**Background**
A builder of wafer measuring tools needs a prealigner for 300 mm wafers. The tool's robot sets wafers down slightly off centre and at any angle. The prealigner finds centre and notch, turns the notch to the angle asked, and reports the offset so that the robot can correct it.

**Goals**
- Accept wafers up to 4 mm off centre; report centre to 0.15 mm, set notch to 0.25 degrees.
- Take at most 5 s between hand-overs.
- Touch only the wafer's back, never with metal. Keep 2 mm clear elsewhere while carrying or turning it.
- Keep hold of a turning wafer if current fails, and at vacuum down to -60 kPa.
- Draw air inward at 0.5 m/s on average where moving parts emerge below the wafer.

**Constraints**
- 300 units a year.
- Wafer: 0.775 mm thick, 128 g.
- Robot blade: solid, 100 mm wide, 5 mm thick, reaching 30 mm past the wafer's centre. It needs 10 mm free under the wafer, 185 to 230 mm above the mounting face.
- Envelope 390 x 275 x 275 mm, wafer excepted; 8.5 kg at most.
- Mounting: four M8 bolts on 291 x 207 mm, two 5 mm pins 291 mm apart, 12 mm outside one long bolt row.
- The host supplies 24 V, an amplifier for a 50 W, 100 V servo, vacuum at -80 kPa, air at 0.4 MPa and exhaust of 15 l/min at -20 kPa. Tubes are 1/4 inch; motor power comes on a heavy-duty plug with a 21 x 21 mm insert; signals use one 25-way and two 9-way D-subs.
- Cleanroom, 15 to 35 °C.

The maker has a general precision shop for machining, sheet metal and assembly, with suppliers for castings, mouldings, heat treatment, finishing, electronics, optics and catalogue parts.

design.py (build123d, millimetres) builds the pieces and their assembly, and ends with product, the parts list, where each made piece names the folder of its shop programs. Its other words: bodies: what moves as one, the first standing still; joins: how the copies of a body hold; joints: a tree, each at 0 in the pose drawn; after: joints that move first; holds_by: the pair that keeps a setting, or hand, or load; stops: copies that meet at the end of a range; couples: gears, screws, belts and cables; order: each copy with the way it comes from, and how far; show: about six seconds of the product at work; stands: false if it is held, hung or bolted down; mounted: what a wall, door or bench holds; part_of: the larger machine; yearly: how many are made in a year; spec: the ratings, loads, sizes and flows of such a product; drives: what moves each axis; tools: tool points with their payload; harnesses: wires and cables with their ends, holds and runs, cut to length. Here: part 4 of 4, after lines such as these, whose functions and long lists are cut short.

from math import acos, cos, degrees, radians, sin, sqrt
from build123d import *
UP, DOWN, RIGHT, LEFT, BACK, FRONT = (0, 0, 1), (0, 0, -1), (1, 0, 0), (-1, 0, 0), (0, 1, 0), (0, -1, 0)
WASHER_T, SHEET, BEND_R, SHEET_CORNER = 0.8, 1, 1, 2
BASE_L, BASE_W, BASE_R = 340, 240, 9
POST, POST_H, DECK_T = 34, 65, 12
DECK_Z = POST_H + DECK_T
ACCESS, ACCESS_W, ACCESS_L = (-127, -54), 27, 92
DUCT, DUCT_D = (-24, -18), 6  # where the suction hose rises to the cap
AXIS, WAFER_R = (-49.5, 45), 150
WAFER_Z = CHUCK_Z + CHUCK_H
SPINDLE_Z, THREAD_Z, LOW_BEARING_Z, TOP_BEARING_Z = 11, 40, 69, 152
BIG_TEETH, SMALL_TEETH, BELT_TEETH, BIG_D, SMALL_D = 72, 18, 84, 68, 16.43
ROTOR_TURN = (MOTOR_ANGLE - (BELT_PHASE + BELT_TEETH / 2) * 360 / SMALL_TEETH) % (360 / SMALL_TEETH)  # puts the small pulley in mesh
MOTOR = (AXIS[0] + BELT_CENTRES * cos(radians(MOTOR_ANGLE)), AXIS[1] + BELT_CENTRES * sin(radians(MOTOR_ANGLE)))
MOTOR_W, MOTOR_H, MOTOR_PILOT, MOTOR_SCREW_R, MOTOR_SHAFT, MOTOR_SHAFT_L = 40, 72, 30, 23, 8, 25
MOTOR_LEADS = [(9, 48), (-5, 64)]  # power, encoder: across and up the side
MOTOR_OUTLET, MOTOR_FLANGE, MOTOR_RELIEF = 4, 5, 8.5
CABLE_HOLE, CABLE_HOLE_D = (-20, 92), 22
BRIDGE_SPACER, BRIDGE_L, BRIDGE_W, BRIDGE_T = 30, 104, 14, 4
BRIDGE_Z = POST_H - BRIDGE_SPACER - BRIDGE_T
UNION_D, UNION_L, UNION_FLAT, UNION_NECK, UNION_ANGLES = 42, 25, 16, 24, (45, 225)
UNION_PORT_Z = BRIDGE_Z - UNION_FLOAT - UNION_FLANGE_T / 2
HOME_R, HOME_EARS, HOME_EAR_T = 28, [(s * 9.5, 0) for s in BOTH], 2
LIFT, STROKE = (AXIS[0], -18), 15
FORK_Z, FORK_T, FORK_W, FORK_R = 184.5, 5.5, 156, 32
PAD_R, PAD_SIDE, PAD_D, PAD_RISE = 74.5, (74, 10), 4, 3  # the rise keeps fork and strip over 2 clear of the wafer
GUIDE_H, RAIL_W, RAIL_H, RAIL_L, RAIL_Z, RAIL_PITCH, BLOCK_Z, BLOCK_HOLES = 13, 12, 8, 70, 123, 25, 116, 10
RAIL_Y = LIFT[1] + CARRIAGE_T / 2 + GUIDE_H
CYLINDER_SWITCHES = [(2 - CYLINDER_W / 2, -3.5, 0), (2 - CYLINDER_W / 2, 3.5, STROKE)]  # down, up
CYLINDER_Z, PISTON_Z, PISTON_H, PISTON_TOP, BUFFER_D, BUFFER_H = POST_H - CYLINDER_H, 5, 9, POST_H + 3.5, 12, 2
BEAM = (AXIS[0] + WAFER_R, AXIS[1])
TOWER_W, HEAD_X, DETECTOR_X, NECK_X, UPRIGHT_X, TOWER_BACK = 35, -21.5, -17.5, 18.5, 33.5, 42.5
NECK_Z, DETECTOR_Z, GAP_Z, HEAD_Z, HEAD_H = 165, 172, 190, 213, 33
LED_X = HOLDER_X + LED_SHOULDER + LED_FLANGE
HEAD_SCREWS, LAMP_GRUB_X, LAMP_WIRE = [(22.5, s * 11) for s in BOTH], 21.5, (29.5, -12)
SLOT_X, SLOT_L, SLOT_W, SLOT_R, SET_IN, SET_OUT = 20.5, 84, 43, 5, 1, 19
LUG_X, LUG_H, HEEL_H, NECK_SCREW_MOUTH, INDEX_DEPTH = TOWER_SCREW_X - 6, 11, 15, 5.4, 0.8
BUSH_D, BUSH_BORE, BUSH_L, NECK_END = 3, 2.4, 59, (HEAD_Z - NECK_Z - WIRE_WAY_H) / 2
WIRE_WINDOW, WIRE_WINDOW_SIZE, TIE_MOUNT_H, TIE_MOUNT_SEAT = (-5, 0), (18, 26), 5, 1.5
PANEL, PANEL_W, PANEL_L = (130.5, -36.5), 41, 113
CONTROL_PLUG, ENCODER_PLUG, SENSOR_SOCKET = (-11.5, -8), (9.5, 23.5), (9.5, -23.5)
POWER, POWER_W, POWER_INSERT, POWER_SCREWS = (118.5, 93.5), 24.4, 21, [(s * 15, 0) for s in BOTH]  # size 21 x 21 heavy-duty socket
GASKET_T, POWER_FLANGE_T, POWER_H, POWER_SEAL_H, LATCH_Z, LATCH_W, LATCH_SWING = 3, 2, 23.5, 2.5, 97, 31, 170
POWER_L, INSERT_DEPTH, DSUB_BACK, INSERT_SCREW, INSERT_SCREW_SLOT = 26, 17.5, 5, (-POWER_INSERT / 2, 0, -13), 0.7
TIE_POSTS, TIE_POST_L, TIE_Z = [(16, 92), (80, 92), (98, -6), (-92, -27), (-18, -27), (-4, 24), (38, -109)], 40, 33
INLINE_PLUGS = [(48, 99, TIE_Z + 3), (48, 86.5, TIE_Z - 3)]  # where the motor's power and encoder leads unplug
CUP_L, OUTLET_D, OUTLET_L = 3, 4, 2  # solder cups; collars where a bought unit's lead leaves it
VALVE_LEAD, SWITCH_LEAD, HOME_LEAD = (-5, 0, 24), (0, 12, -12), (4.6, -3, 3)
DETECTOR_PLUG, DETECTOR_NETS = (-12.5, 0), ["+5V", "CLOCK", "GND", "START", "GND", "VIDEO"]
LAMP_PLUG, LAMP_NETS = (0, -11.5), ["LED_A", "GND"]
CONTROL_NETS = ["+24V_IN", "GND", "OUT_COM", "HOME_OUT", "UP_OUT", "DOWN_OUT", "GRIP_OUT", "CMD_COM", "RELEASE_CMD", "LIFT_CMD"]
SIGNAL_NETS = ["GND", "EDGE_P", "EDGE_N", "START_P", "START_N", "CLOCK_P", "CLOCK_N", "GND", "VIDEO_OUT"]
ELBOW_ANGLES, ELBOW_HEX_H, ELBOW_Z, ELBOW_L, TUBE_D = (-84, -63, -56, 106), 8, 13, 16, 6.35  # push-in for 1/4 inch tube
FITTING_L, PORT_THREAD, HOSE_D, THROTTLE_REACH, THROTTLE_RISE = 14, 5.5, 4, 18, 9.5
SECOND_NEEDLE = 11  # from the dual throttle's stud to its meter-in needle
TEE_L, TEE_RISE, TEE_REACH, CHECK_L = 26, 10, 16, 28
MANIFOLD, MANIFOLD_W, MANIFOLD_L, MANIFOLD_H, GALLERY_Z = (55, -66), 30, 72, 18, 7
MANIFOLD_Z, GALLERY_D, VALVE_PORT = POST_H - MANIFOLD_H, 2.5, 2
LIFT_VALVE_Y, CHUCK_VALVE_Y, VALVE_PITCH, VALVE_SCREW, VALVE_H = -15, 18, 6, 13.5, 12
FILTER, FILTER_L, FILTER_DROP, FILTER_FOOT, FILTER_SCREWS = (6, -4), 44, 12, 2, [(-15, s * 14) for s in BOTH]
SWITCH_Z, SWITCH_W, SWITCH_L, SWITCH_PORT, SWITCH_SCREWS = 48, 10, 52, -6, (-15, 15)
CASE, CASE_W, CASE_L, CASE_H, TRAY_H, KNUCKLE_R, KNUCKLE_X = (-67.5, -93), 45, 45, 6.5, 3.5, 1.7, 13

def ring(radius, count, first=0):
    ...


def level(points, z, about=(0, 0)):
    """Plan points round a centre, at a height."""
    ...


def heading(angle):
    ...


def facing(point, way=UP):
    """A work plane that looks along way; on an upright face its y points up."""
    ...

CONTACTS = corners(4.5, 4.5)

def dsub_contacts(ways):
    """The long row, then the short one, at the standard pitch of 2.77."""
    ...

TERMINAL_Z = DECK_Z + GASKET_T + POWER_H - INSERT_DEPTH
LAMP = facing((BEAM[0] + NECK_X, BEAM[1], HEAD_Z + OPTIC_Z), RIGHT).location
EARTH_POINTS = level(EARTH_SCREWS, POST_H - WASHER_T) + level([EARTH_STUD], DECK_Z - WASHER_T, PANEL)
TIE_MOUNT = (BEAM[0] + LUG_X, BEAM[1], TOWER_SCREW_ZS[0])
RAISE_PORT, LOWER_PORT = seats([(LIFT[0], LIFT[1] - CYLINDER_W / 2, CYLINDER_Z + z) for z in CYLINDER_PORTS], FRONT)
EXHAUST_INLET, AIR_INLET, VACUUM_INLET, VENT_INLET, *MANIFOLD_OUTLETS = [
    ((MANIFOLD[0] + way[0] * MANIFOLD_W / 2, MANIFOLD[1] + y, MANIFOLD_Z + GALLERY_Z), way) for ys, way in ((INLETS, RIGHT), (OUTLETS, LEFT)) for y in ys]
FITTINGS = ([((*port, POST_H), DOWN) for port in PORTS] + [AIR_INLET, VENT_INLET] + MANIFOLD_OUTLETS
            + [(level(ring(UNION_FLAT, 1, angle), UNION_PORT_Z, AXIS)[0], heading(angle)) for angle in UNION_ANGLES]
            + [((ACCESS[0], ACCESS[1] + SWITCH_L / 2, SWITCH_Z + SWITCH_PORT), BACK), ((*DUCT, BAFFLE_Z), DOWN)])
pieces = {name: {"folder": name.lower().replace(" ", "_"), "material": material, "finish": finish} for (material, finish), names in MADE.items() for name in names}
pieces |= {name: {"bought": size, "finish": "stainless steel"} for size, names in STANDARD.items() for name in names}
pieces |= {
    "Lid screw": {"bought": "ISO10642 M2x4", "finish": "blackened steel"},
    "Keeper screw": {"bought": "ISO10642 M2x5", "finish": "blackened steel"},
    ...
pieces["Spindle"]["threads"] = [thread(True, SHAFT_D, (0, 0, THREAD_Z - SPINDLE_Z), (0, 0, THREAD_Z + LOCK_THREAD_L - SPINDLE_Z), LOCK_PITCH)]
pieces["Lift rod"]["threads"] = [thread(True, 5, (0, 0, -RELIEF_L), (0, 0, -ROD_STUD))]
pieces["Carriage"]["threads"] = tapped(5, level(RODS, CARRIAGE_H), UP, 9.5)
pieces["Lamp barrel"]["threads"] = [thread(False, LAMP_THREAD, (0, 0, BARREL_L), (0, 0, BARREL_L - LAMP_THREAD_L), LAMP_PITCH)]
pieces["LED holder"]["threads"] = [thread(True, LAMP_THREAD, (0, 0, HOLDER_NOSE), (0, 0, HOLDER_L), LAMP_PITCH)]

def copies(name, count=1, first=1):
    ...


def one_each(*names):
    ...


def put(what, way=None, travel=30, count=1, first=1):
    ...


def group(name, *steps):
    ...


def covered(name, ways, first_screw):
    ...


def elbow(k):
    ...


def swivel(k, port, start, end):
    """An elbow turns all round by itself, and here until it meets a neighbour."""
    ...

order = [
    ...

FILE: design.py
    put("Deck washer", UP, 15, 8), put("Deck screw", UP, 30, 8), put("Levelling screw", DOWN, 20, 3),
    put("Column post", UP, 30, 4), put("Column washer", DOWN, 15, 8), put("Column screw", DOWN, 30, 8),
    # Lift
    group("guide", put("Lift stand"), put("Stand dowel", DOWN, 15, 2), put("Guide rail", FRONT), put("Rail screw", FRONT, 20, 3), put("Guide block", UP, 80)),
    put("@guide", UP), put("Stand screw", DOWN, 30, 2),
    group("cylinder", put(one_each("Cylinder body", "Piston rod")), put("Push rod", UP), put(one_each("Dual throttle", "Throttle"), FRONT, 20),
          put("Cylinder switch", DOWN, 45, 2)),
    put("@cylinder", DOWN, 60), put("Cylinder screw", DOWN, 55, 4),
    put("Carriage", FRONT), put("Carriage screw", FRONT, 30, 4), put("Lift rod", UP, 20, 2),
    # Spindle and drive
    group("shaft", put("Spindle"), put("Spindle plug", DOWN, 10), put("Bearing cap", DOWN, 160),
          put(one_each("Bearing inner ring", "Bearing outer ring"), DOWN, 150), put("Bearing spacer", DOWN, 150)),
    put("Spindle housing", UP), put("Housing screw", UP, 25, 3), put("@shaft", UP, 160), put("Bearing cap screw", UP, 9, 3),
    put("Preload spring", DOWN, 70), put(["Bearing inner ring-2", "Bearing outer ring-2"], DOWN, 70),
    put("Motor plate", DOWN), put("Motor plate washer", DOWN, 10, 4), put("Motor plate screw", DOWN, 20, 4),
    put(one_each("Motor case", "Motor shaft"), UP, 130), put("Motor screw", UP, 85, 2), put("Grommet", UP, 20),
    put("Spindle pulley", DOWN, 60), put("Locknut", DOWN, 40), put("Spindle set screw", RIGHT, 10),
    put("Home flag", DOWN), put("Flag screw", DOWN, 10, 2), put("Motor pulley", DOWN), put("Motor set screw", heading(ROTOR_TURN + 180), 10),
    {"put": ["Belt-1"], "in_place": "wound"},  # endless: slipped over the pulleys with the motor slid in, then tensioned to 20 N a span by the plate's slots
    put("Pulley flange", DOWN, 40), put("Flange screw", DOWN, 10, 3),
    group("bridge", put("Union bridge"), put("Home sensor", UP), put("Home sensor screw", UP, 15, 2)),
    put("Bridge spacer", DOWN, 15, 2), put("@bridge", DOWN, 40), put("Bridge screw", DOWN, 20, 2),
    group("union", put("Rotary union"), put("Union lip seal", DOWN, 10), put("Union lip seal", UP, 10, 1, 2),
          *[put([f"Union bearing outer ring-{k}", f"Union bearing inner ring-{k}"], way, 10) for k, way in ((1, DOWN), (2, UP))],
          *[put("Hose fitting", heading(angle), 10, 1, 10 + k) for k, angle in enumerate(UNION_ANGLES)]),
    put("@union", DOWN, 35), put("Union screw", DOWN, 25, 2),
    # Sensor tower
    group("lamp", put("Lamp barrel"), put("Pinhole", RIGHT), put("Diffuser", RIGHT), put("LED holder", RIGHT), put("LED", RIGHT)),
    group("mirror", put("Mirror cap"), put("Mirror", (1, 0, -1), 15)),
    group("head", put("Sensor head"), put("Lens", DOWN), put("@mirror", LEFT, 40), put("Lid screw", LEFT, 10, 2),
          put("@lamp", RIGHT), put("Lamp set screw", UP, 10)),
    group("detector", put("Detector housing"), put("Optical filter", UP), put("Detector board", DOWN), put("Detector board screw", DOWN, 10, 4),
          put("Detector lid", LEFT), put("Lid screw", LEFT, 10, 2, 7)),
    group("upright", put("Upright"), put("Foot dowel", DOWN, 15, 2), put("Tie mount", LEFT), put("Tie mount screw", LEFT, 15)),
    group("tower", put("Neck"), put("Wire bush", UP, 55),
          put("Neck dowel", LEFT, 30, 2), put("Head dowel", UP, 15, 2), put("@detector", LEFT), put("Detector screw", RIGHT, 25, 2),
          put("@upright", RIGHT, 60), put("Neck screw", LEFT, 30, 2), put("@head", UP), put("Head screw", UP, 45, 2)),
    put("Tower foot", DOWN), put("Clamp washer", DOWN, 10, 4), put("Clamp screw", DOWN, 20, 4), put("@tower", UP), put("Foot screw", DOWN, 25, 2),
    # Air and vacuum
    put("Hose fitting", DOWN, 10, 4),
    group("valves", put("Valve manifold"), put(one_each("Lift valve", "Chuck valve"), DOWN), put("Valve screw", DOWN, 35, 4),
          put("Exhaust tee", RIGHT, 10), put("Check valve", RIGHT, 10), put("Hose fitting", RIGHT, 10, 2, 5), put("Hose fitting", LEFT, 10, 3, 7)),
    put("@valves", DOWN), put("Manifold screw", DOWN, 35, 2), put("Line filter", DOWN), put("Filter screw", DOWN, 25, 2),
    group("switch", put("Switch bracket"), put("Vacuum switch", RIGHT), put("Switch screw", RIGHT, 20, 2), put("Switch nut", LEFT, 10, 2),
          put("Hose fitting", BACK, 10, 1, 12)),
    put("@switch", DOWN), put("Bracket screw", DOWN, 25, 2),
    # Electrics
    group("connectors", put("Connector plate"), put("Earth washer", DOWN, 10, 1, 3), put("Earth stud", DOWN, 20),
          put("Earth nut", UP, 20), put("Earth nut", UP, 20, 1, 2),
          put(one_each("Control plug", "Encoder plug", "Sensor socket"), DOWN), put("Jack post", UP, 15, 6)),
    put("@connectors", UP), put("Connector plate screw", UP, 15, 2),
    group("socket", put("Socket insert"), put(one_each("Socket housing", "Socket latch"), DOWN, 45), put("Insert screw", LEFT, 10), put("Socket seal", UP, 10),
          put("Socket gasket", DOWN)),
    put("@socket", UP),
    {"put": ["Socket screw-2"], "path": [(0, 0, 14), (25, 0, 0)]},
    put("Socket screw", UP, 45),
    *[put(elbow(k), UP) for k in (1, 2, 3)],
    group("vent", put(elbow(4)), put("Vent filter", heading(ELBOW_ANGLES[3]), 20)), put("@vent", UP),
    put("Earth washer", DOWN, 10, 2), put("Earth screw", DOWN, 15, 2), put("Tie post", DOWN, 15, len(TIE_POSTS)),
    put("Board spacer", DOWN, 15, 4), put("Interface board", DOWN), put("Board screw", DOWN, 15, 4), put("Bottom spacer", DOWN, 15, 6),
    # Wafer side
    group("baffle", put("Cap baffle"), put("Hose fitting", DOWN, 10, 1, 13), put("Baffle nut", UP, 10)),
    group("cap", put("Column cap"), put("@baffle", DOWN), put("Baffle screw", DOWN, 10, 4)),
    put("@cap", UP, 45), put("Column cap washer", UP, 15, 4), put("Column cap screw", UP, 30, 4),
    put("Chuck O-ring", UP, 10), put("Chuck", UP), put("Chuck screw", UP, 20, 3),
    put("Lift plate", UP), put("Lift plate screw", UP, 15, 2),
    group("fork", put("Fork"), put("Wafer pad", DOWN, 15, 3), put("Pad keeper", DOWN, 10, 2), put("Keeper screw", DOWN, 10, 4),
          put("Fork strip", FRONT), put("Strip screw", FRONT, 10, 2)),
    put("@fork", UP), put("Fork screw", UP, 15, 3),
    # Covers
    put("Head lid", RIGHT), put("Lid screw", RIGHT, 10, 2, 3), put("Neck lid", FRONT), put("Lid screw", FRONT, 10, 2, 5),
    put("Tower cover", LEFT, 65), put("Tower screw", FRONT, 12, 2), put("Tower screw", BACK, 10, 2, 3),
    *covered("Column side cover", (LEFT, RIGHT), 13), *covered("Column end cover", (FRONT, BACK), 9),
    put("Access plate", UP), put("Access screw", UP, 10, 2), put("Bottom cover", DOWN), put("Bottom screw", DOWN, 10, 6),
    *covered("Long cover", (FRONT, BACK), 1), *covered("Short cover", (LEFT, RIGHT), 5),
    group("card case", put("Case tray"), put("Calibration card", UP), put("Case lid", UP)), put("@card case", UP),
]


def hose_end(copy, point, way, length):
    return {"on": copy, "by": "fitting", "at": tuple(Vector(point) + Vector(way) * length), "out": way}


def fitting_end(number):
    return hose_end(f"Hose fitting-{number}", *FITTINGS[number - 1], FITTING_L)


def throttle_end(copy, port, second_needle=0):
    return {"on": copy, "by": "fitting", "at": tuple((port * Pos(THROTTLE_REACH + second_needle, 0, THROTTLE_RISE)).position), "out": RIGHT}


def filter_end(way):
    return {"on": "Line filter-1", "by": "fitting", "at": (FILTER[0], FILTER[1] + way[1] * FILTER_L / 2, POST_H - FILTER_DROP), "out": way}


def motor_end(lead):
    y, z = MOTOR_LEADS[lead]
    return {"on": "Motor case-1", "by": "lead", "at": (MOTOR[0] + MOTOR_W / 2 + MOTOR_OUTLET, MOTOR[1] + y, POST_H + z), "out": RIGHT, "row": BACK, "pitch": 1.8}


def inline_end(lead, way, mate):
    return {"by": ("Mini-Fit 2x2", "Micro-Fit 2x3")[lead], "at": INLINE_PLUGS[lead], "out": way, "row": BACK, "mates": mate}


def later(end):
    """An end or a tie of a harness that is wired on the bench, and finished in the base."""
    return end | {"after": "Bottom spacer-1"}


def tie(number, side, rise=None):
    x, y = TIE_POSTS[number - 1]
    return {"tie": f"Tie post-{number}", "at": (x, y + side * 5.5, TIE_Z + (rise or side * 3)), "along": LEFT}


def cups(copy, at, ways, male):
    """Seen from the mating side with the long row up, contact 1 is a plug's left one (+y) and a socket's right one."""
    x, y, z = level([at], DECK_Z - DSUB_BACK - CUP_L, PANEL)[0]
    contacts = [(row, -along if male else along) for row, along in dsub_contacts(ways)]
    return {"on": copy, "by": "solder", "at": (x, y, z), "out": DOWN, "pins": {str(k): p for k, p in enumerate(level(contacts, z, (x, y)), 1)}}


def lead_end(copy, place, outlet, way, row):
    return {"on": copy, "by": "lead", "at": tuple((place * Pos(outlet)).position + Vector(way) * OUTLET_L), "out": way, "row": row, "pitch": 1.1}


def valve_end(copy, y):
    return lead_end(copy, facing((MANIFOLD[0], MANIFOLD[1] + y, MANIFOLD_Z), DOWN).location, VALVE_LEAD, LEFT, BACK)


def cylinder_switch_end(number):
    at = tuple(Vector(*LIFT, CYLINDER_Z) + Vector(CYLINDER_SWITCHES[number - 1]))
    return {"on": f"Cylinder switch-{number}", "by": "lead", "at": at, "out": DOWN, "row": RIGHT, "pitch": 1.1}


def earth_end(copy, point, way):
    return {"on": copy, "by": "ring M4", "at": EARTH_POINTS[point], "out": way, "row": DOWN}  # the lug lies between head and washer


def board_end(reference, board="Interface board-1"):
    return {"board": board, "ref": reference}


def hose(name, start, end, length, *led):
    return {"name": name, "after": "Bottom spacer-1", "ends": {"a": start, "b": end}, "runs": [["a", length, *led, "b"]],
            "cables": [{"kind": "PU hose 4x2.5", "d": HOSE_D, "from": "a", "to": "b"}]}


# The screen is soldered to the D-sub's shell, and crosses the plug pair on its sixth pin
ENCODER_CABLE = {"kind": "4x0.14 screened cable", "d": 4.4, "from": "plug", "to": "motor",
                 "cores": [["ENC_5V", "1", "1", "red", 0.1], ["ENC_0V", "2", "2", "black", 0.1], ["ENC_A", "3", "3", "blue", 0.02], ["ENC_B", "4", "4", "white", 0.02]]}

# Supplies, all from the host tool:
#   servo amplifier, 100 V 0.9 A (2.7 A peak), cut by the host's stop circuit: latching socket > plug pair > motor lead
#   earth: latching socket > deck and motor; deck > strap > stud on the connector plate, which also earths the D-sub shells
#   encoder, 5 V 0.1 A: 9-pin plug > plug pair > encoder lead
#   control, 24 V 0.4 A: 25-pin plug > interface board > two valves, vacuum switch, two cylinder switches, home sensor
#   edge sensor, 5 V 70 mA at most from the interface board: detector board and LED; its signal leaves by the 9-pin socket
#   air, 0.4 MPa: second elbow > lift valve > throttles > cylinder, and back to the first elbow
#     both ports meter out, set to 30 mm/s; the raise port also meters in, closed until the lift takes 0.7 s: the pads meet the wafer at 20 mm/s
#   exhaust, 15 l/min at -20 kPa: first elbow > tee > the lift valve's spent air, and the hollow of the column's cap
#   vacuum, -80 kPa: third elbow > check valve > chuck valve > filter > union > chuck and vacuum switch
#     without current the chuck valve is open and the wafer stays gripped; its coil vents the chuck through the fourth elbow
#     the switch gives GRIP beyond -50 kPa and FREE within 3 kPa of the room; the board lets the fork rise only with FREE
#     only open bores lie between switch and wafer: an empty chuck reads -3 kPa at most, and a clogged filter can only withhold GRIP
#     venting packs the thin air of the spindle's bore into its top 2 cm3, so the air that has passed the seals stops short of the chuck's 0.5
# The D-subs and the socket's insert get their wires on the bench; these go down through the deck's windows with them
harnesses = [
    hose("Exhaust hose", fitting_end(1), hose_end("Exhaust tee-1", *EXHAUST_INLET, TEE_L), 95, (150, -75, 32), (128, -85, 38)),
    hose("Air hose", fitting_end(2), fitting_end(5), 105, (150, -54, 32), (125, -69, 37)),
    hose("Vacuum hose", fitting_end(3), hose_end("Check valve-1", *VACUUM_INLET, CHECK_L), 96, (150, -32, 32), (129, -46, 38)),
    hose("Vent hose", fitting_end(4), fitting_end(6), 110, (150, -11, 32), (125, -31, 37)),
    hose("Raise hose", fitting_end(7), throttle_end("Dual throttle-1", RAISE_PORT, SECOND_NEEDLE), 75),
    hose("Lower hose", fitting_end(8), throttle_end("Throttle-1", LOWER_PORT), 69),
    hose("Filter hose", fitting_end(9), filter_end(FRONT), 34),
    hose("Chuck hose", filter_end(BACK), fitting_end(10), 110, (12, 55, 42), (5, 78, 31), (-12, 79, 27)),
    hose("Switch hose", fitting_end(11), fitting_end(12), 80),
    {"name": "Suction hose", "after": "Column cap screw-1",
     "ends": {"a": hose_end("Exhaust tee-1", Vector(EXHAUST_INLET[0]) + Vector(RIGHT) * TEE_RISE, DOWN, TEE_REACH), "b": fitting_end(13)},
     "holds": {"t": tie(7, 1, -5)},
     "runs": [["a", 63, (68, -96, 20), "t", 243, (-12, -82, 18), (DUCT[0], -40, 16), (*DUCT, 40), (*DUCT, POST_H), (*DUCT, DECK_Z), "b"]],
     "cables": [{"kind": "PU hose 4x2.5", "d": HOSE_D, "from": "a", "to": "b"}]},
    {"name": "Motor power", "after": "Socket insert-1",
     "ends": {"socket": {"on": "Socket insert-1", "by": "screw", "at": (*POWER, TERMINAL_Z), "out": DOWN,
                         "pins": dict(zip(("1", "2", "3", "PE"), level(CONTACTS, TERMINAL_Z, POWER)))},
              "earth": later(earth_end("Earth screw-1", 0, RIGHT)),
              "motor": later(inline_end(0, RIGHT, "Motor lead.plug"))},
     "holds": {"branch": {"at": (POWER[0] - 6, POWER[1] + 1, 44), "along": (-1, 0, -1)}, "t": later(tie(2, 1))},
     "runs": [["socket", 44, "branch"], ["earth", 30, "branch"], {"via": ["branch", 36, "t", 22, "motor"], "cover": "braid"}],
     "wires": [["U", "socket.1", "motor.1", "AWG22 red", 0.9], ["V", "socket.2", "motor.2", "AWG22 white", 0.9], ["W", "socket.3", "motor.3", "AWG22 black", 0.9],
               ["PE", "socket.PE", "earth.1", "AWG20 green-yellow"], ["PE", "earth.1", "motor.4", "AWG22 green-yellow"]]},
    {"name": "Motor lead", "after": "Bottom spacer-1",
     "ends": {"plug": inline_end(0, LEFT, "Motor power.motor"), "motor": motor_end(0)},
     "holds": {"t": tie(1, 1)},
     "runs": [{"via": ["plug", 22, "t", 120, (CABLE_HOLE[0], CABLE_HOLE[1] + 4, POST_H), (CABLE_HOLE[0], CABLE_HOLE[1] + 4, DECK_Z + 5), "motor"], "cover": "braid"}],
     "wires": [["U", "plug.1", "motor.1", "AWG22 red", 0.9], ["V", "plug.2", "motor.2", "AWG22 white", 0.9], ["W", "plug.3", "motor.3", "AWG22 black", 0.9],
               ["PE", "plug.4", "motor.4", "AWG22 green-yellow"]]},
    {"name": "Earth strap", "after": "Earth stud-1",
     "ends": {"stud": earth_end("Earth stud-1", 2, RIGHT), "deck": later(earth_end("Earth screw-2", 1, BACK))},
     "runs": [["stud", 62, (139, -76, 68), (130, -74, 58), (117, -80, 60), "deck"]],
     "wires": [["PE", "stud.1", "deck.1", "AWG20 green-yellow"]]},
    {"name": "Encoder", "after": "Jack post-1",
     "ends": {"plug": cups("Encoder plug-1", ENCODER_PLUG, 9, True), "motor": later(inline_end(1, RIGHT, "Encoder lead.plug"))},
     "holds": {"t": later(tie(2, -1))},
     "runs": [["plug", 158, (130, 20, TIE_Z), (116, 68, TIE_Z), "t", 24, "motor"]],
     "cables": [ENCODER_CABLE]},
    {"name": "Encoder lead", "after": "Bottom spacer-1",
     "ends": {"plug": inline_end(1, LEFT, "Encoder.motor"), "motor": motor_end(1)},
     "holds": {"t": tie(1, -1)},
     "runs": [["plug", 24, "t", 140, (CABLE_HOLE[0], CABLE_HOLE[1] - 4, POST_H), (CABLE_HOLE[0], CABLE_HOLE[1] - 4, DECK_Z + 10), "motor"]],
     "cables": [ENCODER_CABLE]},
    {"name": "Control", "after": "Jack post-1",
     "ends": {"plug": cups("Control plug-1", CONTROL_PLUG, 25, True), "board": later(board_end("J1"))},
     "holds": {"t": later(tie(3, -1))},
     "runs": [{"via": ["plug", 72, (119, -36, 50), (116, -18, 44), "t", 50, "board"], "cover": "ties"}],
     "wires": [[net, f"plug.{pin}", f"board.{k}", f"AWG26 {colour}", 0.4 if k < 3 else 0.03] for k, (net, pin, colour) in enumerate(zip(
         CONTROL_NETS, (5, 17, 6, 18, 7, 19, 8, 20, 9, 21), "red black grey white yellow orange green brown blue violet".split()), 1)]},

    {"name": "Edge signal", "after": "Jack post-1",
     "ends": {"socket": cups("Sensor socket-1", SENSOR_SOCKET, 9, False), "board": later(board_end("J2"))},
     "holds": {"t": later(tie(3, 1))},
     "runs": [{"via": ["socket", 105, (137, -48, 48), (128, -12, 46), "t", 85, (76, 26, 28), "board"], "cover": "twisted"}],
     "wires": [[net, f"socket.{pin}", f"board.{k}", f"AWG28 {colour}", 0.03] for k, (net, pin, colour) in enumerate(zip(
         SIGNAL_NETS, (5, 1, 6, 2, 7, 3, 8, 9, 4), "black green white yellow grey blue violet black orange".split()), 1)]},
    {"name": "Detector", "after": "Bottom spacer-1",
     "ends": {"detector": board_end("J1", "Detector board-1"), "board": board_end("J3")},
     "holds": {"t": {"tie": "Tie mount-1", "at": (TIE_MOUNT[0] - TIE_MOUNT_H - 2, TIE_MOUNT[1], TIE_MOUNT[2] - 5), "along": DOWN}},
     "runs": [{"via": ["detector", 65, "t", 130, (96, 45, 62), (90, 54, 30), (76, 68, 26), "board"], "cover": "braid"}],
     "wires": [[net, f"detector.{k}", f"board.{k}", f"AWG28 {colour}", 0.07 if net in ("+5V", "GND") else 0.01] for k, (net, colour) in enumerate(zip(
         DETECTOR_NETS, "red blue black yellow black white".split()), 1)]},
    {"name": "Lamp", "after": "Foot screw-1",
     "ends": {"led": {"on": "LED-1", "by": "solder", "at": tuple((LAMP * Pos(Z=LED_X + 2)).position), "out": DOWN, "row": BACK, "pitch": 2.54},
              "board": board_end("J2", "Detector board-1")},
     "runs": [{"via": ["led", 108, *[level([LAMP_WIRE], z, BEAM)[0] for z in (NECK_Z + BUSH_L + 4, HEAD_Z, HEAD_Z - NECK_END, NECK_Z + NECK_END, NECK_Z)],
                       (BEAM[0] + NECK_X + 4, BEAM[1] + LAMP_WIRE[1], NECK_Z - 2.5), (BEAM[0] + LUG_X, BEAM[1] + LAMP_WIRE[1], NECK_Z - 2.5), "board"], "dressed": True}],
     "wires": [[net, f"led.{k}", f"board.{k}", f"AWG30 PTFE {colour}", 0.02] for k, (net, colour) in enumerate(zip(LAMP_NETS, ("red", "black")), 1)]},
    {"name": "Valves", "after": "Bottom spacer-1",
     "ends": {"lift": valve_end("Lift valve-1", LIFT_VALVE_Y), "chuck": valve_end("Chuck valve-1", CHUCK_VALVE_Y), "board": board_end("J4")},
     "holds": {"branch": {"at": (39, -34, 24), "along": BACK}},
     "runs": [["lift", 55, "branch"], ["chuck", 20, "branch"], {"via": ["branch", 40, "board"], "cover": "sleeve"}],
     "wires": [["+24V", "lift.1", "board.1", "AWG26 red", 0.02], ["LIFT_COIL", "lift.2", "board.2", "AWG26 black", 0.02],
               ["+24V", "chuck.1", "board.3", "AWG26 red", 0.04], ["RELEASE_COIL", "chuck.2", "board.4", "AWG26 black", 0.04]]},
    {"name": "Switches", "after": "Bottom spacer-1",
     "ends": {"grip": lead_end("Vacuum switch-1", Pos(*ACCESS, SWITCH_Z), SWITCH_LEAD, DOWN, BACK),
              "down": cylinder_switch_end(1), "up": cylinder_switch_end(2), "board": board_end("J5")},
     "holds": {"t1": tie(4, -1), "branch": {"at": (-48, -24, 16), "along": RIGHT}, "t2": tie(5, -1)},
     "runs": [["grip", 47, "t1", 50, "branch"], ["down", 22, "branch"], ["up", 38, "branch"], {"via": ["branch", 36, "t2", 80, (14, -14, 28), "board"], "cover": "braid"}],
     "wires": [["+24V", "grip.1", "board.1", "AWG26 brown", 0.02], ["GRIP", "grip.2", "board.2", "AWG26 black", 0.01],
               ["FREE", "grip.3", "board.3", "AWG26 white", 0.01], ["GND", "grip.4", "board.4", "AWG26 blue", 0.03],
               ["DOWN", "down.1", "board.5", "AWG26 brown", 0.01], ["GND", "down.2", "board.6", "AWG26 blue", 0.01],
               ["UP", "up.1", "board.7", "AWG26 brown", 0.01], ["GND", "up.2", "board.8", "AWG26 blue", 0.01]]},
    {"name": "Home", "after": "Bottom spacer-1",
     "ends": {"sensor": lead_end("Home sensor-1", Pos(AXIS[0] + HOME_R, AXIS[1], BRIDGE_Z + BRIDGE_T), HOME_LEAD, FRONT, RIGHT), "board": board_end("J6")},
     "holds": {"t": tie(6, 1)},
     "runs": [["sensor", 21, "t", 42, "board"]],
     "wires": [["+24V", "sensor.1", "board.1", "AWG26 brown", 0.02], ["HOME", "sensor.2", "board.2", "AWG26 black", 0.01], ["GND", "sensor.3", "board.3", "AWG26 blue", 0.02]]},
]

LOCKED_THREADS = [  # on what turns or shakes
    *[(screw, "Spindle-1") for screw in copies("Chuck screw", 3)],
    *[(screw, "Spindle pulley-1") for screw in copies("Flag screw", 2) + copies("Flange screw", 3) + copies("Spindle set screw")],
    *[(screw, "Motor plate-1") for screw in copies("Motor screw", 2)],
    *[(screw, "Deck-1") for screw in copies("Motor plate screw", 4)],
    *[(screw, "Lift plate-1") for screw in copies("Fork screw", 3)],
    *[(rod, "Carriage-1") for rod in copies("Lift rod", 2)],
    *zip(copies("Lift plate screw", 2), copies("Lift rod", 2)),
    ("Motor set screw-1", "Motor pulley-1"), ("Push rod-1", "Piston rod-1"),
]

product = {
    "name": "300 mm wafer prealigner",
    "yearly": 300,
    "part_of": "wafer measuring tool",
    "stands": False,  # bolted down in use
    "mounted": one_each("Corner post", "Corner post left", "Locating post", "Slotted post"),  # by the host's four M8 bolts
    "pieces": pieces,
    "bodies": {
        "frame": ["Deck-1"],
        "spindle": one_each("Spindle", "Spindle plug", "Bearing spacer", "Chuck O-ring", "Chuck", "Spindle pulley", "Spindle set screw", "Locknut", "Home flag")
        + one_each("Pulley flange") + copies("Flange screw", 3) + copies("Bearing inner ring", 2) + copies("Union bearing inner ring", 2)
        + copies("Chuck screw", 3) + copies("Flag screw", 2),
        "rotor": one_each("Motor shaft", "Motor pulley", "Motor set screw"),
        "fork": one_each("Carriage", "Guide block", "Piston rod", "Push rod", "Lift plate", "Fork", "Fork strip") + copies("Carriage screw", 4)
        + copies("Lift rod", 2) + copies("Lift plate screw", 2) + copies("Fork screw", 3) + copies("Wafer pad", 3) + copies("Pad keeper", 2)
        + copies("Keeper screw", 4) + copies("Strip screw", 2),
        "tower": one_each("Tower foot", "Upright", "Neck", "Detector housing", "Optical filter", "Detector board", "Sensor head", "Lens", "Mirror cap",
                          "Mirror", "Lamp barrel", "Pinhole", "Diffuser", "LED holder", "LED", "Lamp set screw", "Head lid", "Neck lid", "Detector lid", "Tower cover")
        + copies("Foot screw", 2) + copies("Neck screw", 2) + copies("Detector screw", 2) + copies("Detector board screw", 4) + copies("Head screw", 2)
        + copies("Lid screw", 8) + copies("Tower screw", 4) + copies("Foot dowel", 2) + copies("Neck dowel", 2) + copies("Head dowel", 2)
        + one_each("Wire bush", "Tie mount", "Tie mount screw"),
        **{f"{port} elbow": elbow(k)[1:] for k, port in enumerate(("exhaust", "air", "vacuum"), 1)},
        "vent elbow": ["Elbow body-4", "Release ring-4", "Vent filter-1"],
        "latch": ["Socket latch-1"],
        "case lid": ["Case lid-1"],
    },
    "joins": [
        ["Lens-1", "Sensor head-1", "glue"], ["Mirror-1", "Mirror cap-1", "glue"], ["Optical filter-1", "Detector housing-1", "glue"],
        ["LED-1", "LED holder-1", "glue"],
        ["Vent filter-1", "Elbow body-4", "press"],  # gripped by the elbow's collet until the ring is pushed
        ["Socket seal-1", "Socket insert-1", "press"],  # rubber, stretched on
        *[[part, "Rotary union-1", "press"] for part in copies("Union lip seal", 2) + copies("Union bearing outer ring", 2)],
        ["Spindle plug-1", "Spindle-1", "glue"],  # anaerobic sealant makes the thread vacuum tight
        *[[screw, seat, "glue"] for screw, seat in LOCKED_THREADS],  # screwed, with removable thread locker
        # The dowels are a light drive fit (m6 in H7), drawn without interference and shut in between blind holes
        *[[pin, "Lift stand-1", "press"] for pin in copies("Stand dowel", 2)],
        *[[pin, "Upright-1", "press"] for pin in copies("Foot dowel", 2)],
        *[[pin, "Neck-1", "press"] for pin in copies("Neck dowel", 2) + copies("Head dowel", 2)],
        *[[switch, "Cylinder body-1", "clamp"] for switch in copies("Cylinder switch", 2)],
        ["Case tray-1", "Deck-1", "glue"],
        ["Calibration card-1", "Case tray-1", "rests"],
    ],
    "joints": [
        {"name": "theta", "type": "hinge", "on": "frame", "moves": "spindle", "at": (*AXIS, TOP_BEARING_Z), "axis": UP},
        {"name": "motor", "type": "hinge", "on": "frame", "moves": "rotor", "at": (*MOTOR, POST_H), "axis": UP},
        {"name": "lift", "type": "slide", "on": "frame", "moves": "fork", "at": (LIFT[0], RAIL_Y - RAIL_H, BLOCK_Z), "axis": UP, "range": [0, STROKE]},
        {"name": "sensor setting", "type": "slide", "on": "frame", "moves": "tower", "at": (*BEAM, POST_H), "axis": RIGHT, "range": [-SET_IN, SET_OUT],
         "after": {"vent swivel": -60}, "holds_by": ["Clamp washer-1", "Tower foot-1"]},  # four screws clamp the foot to the deck
        swivel(1, "exhaust", -155, 145) | {"after": {"vacuum swivel": 120, "air swivel": 125}},
        swivel(2, "air", 0, 125) | {"after": {"vacuum swivel": 120}},
        swivel(3, "vacuum", -8, 120),
        swivel(4, "vent", -160, 0),
        {"name": "latch", "type": "hinge", "on": "frame", "moves": "latch", "at": (*POWER, LATCH_Z), "axis": FRONT, "range": [0, LATCH_SWING],
         "holds_by": ["Socket housing-1", "Socket latch-1"]},  # open, by the friction of its pivots; shut, on the lugs of the host's plug
        {"name": "case lid", "type": "hinge", "on": "frame", "moves": "case lid", "at": (*CASE, DECK_Z + KNUCKLE_R), "axis": RIGHT, "range": [0, 90], "holds_by": "hand"},
    ],
    "stops": [
        *[{"joint": "lift", "at": end, "between": ["Piston rod-1", "Cylinder body-1"]} for end in (0, STROKE)],
        *[{"joint": "sensor setting", "at": end, "between": ["Tower foot-1", "Deck-1"]} for end in (-SET_IN, SET_OUT)],
        {"joint": "case lid", "at": 0, "between": ["Case lid-1", "Case tray-1"]},
        {"joint": "case lid", "at": 90, "between": ["Case lid-1", "Deck-1"]},
    ],
    "couples": [{"follows": "motor", "drive": "theta", "ratio": BIG_TEETH / SMALL_TEETH, "between": ["Motor pulley-1", "Spindle pulley-1"], "belt": "Belt-1"}],
    "drives": [
        {"joint": "theta", "by": ["Motor case-1", "Motor shaft-1"], "rated": 0.6, "peak": 1.8, "speed": 720, "acceleration": 2500, "brake": False},
        # Pulling and pushing at 0.4 MPa; without current the valve springs back, and the fork goes down on its throttle
        {"joint": "lift", "by": ["Cylinder body-1", "Piston rod-1"], "rated": 60, "peak": 80, "speed": 30, "brake": False},
    ],
    "tools": [
        {"on": "Chuck-1", "at": (*AXIS, WAFER_Z), "payload_kg": 0.13},
        {"on": "Fork-1", "at": (*AXIS, FORK_Z + FORK_T + PAD_RISE), "payload_kg": 0.13},
    ],
    "order": order,
    "harnesses": harnesses,
    "show": [
        {"move": {"lift": STROKE}, "seconds": 0.7}, {"move": {"lift": 0}, "seconds": 0.7}, {"light": True, "seconds": 0.2},
        {"move": {"theta": 400}, "seconds": 2, "steady": True}, {"move": {"theta": 630}, "seconds": 1},
        {"move": {"lift": STROKE}, "seconds": 0.7}, {"move": {"lift": 0}, "seconds": 0.7},
    ],
    "spec": {
        "size": [BASE_L + 2 * SHEET, BASE_W + 2 * SHEET, HEAD_Z + HEAD_H],  # over the covers: screw heads and elbows stand beyond
        "grams": 7300,
        "flows": [{"of": "vacuum", "bar": -0.8, "in": level(ring(UNION_FLAT, 1, UNION_ANGLES[0]), UNION_PORT_Z, AXIS)[0], "out": (*AXIS, WAFER_Z - 2), "bore": 1.5}],
        "work": [{"drive": "lift", "by": "fluid", "out": "lift", "travel": STROKE, "newtons": 5, "rated": 60}],
        "mates": [["Chuck-1", "wafer chuck 300", (*AXIS, WAFER_Z), UP],  # a centre chuck, 50 across: the rim must stay free for the sensor
                  *[[name, "push-in 1/4 inch"] for name in copies("Release ring", 3)],
                  ["Control plug-1", "D-sub 25"], ["Encoder plug-1", "D-sub 9"], ["Sensor socket-1", "D-sub 9"], ["Socket insert-1", "heavy-duty insert 21 x 21"]],
        "vacuum": one_each("Chuck", "Spindle", "Rotary union", "Valve manifold"), "mbar": 200,  # absolute; rough vacuum that only holds the wafer
        "volts": 24, "watts": 60,  # 10 W at 24 V, and the servo's 50 W at 100 V from the host's amplifier
        "wafer": 2 * WAFER_R, "rpm": 120, "bar": 4, "range_c": [15, 35],
    },
}
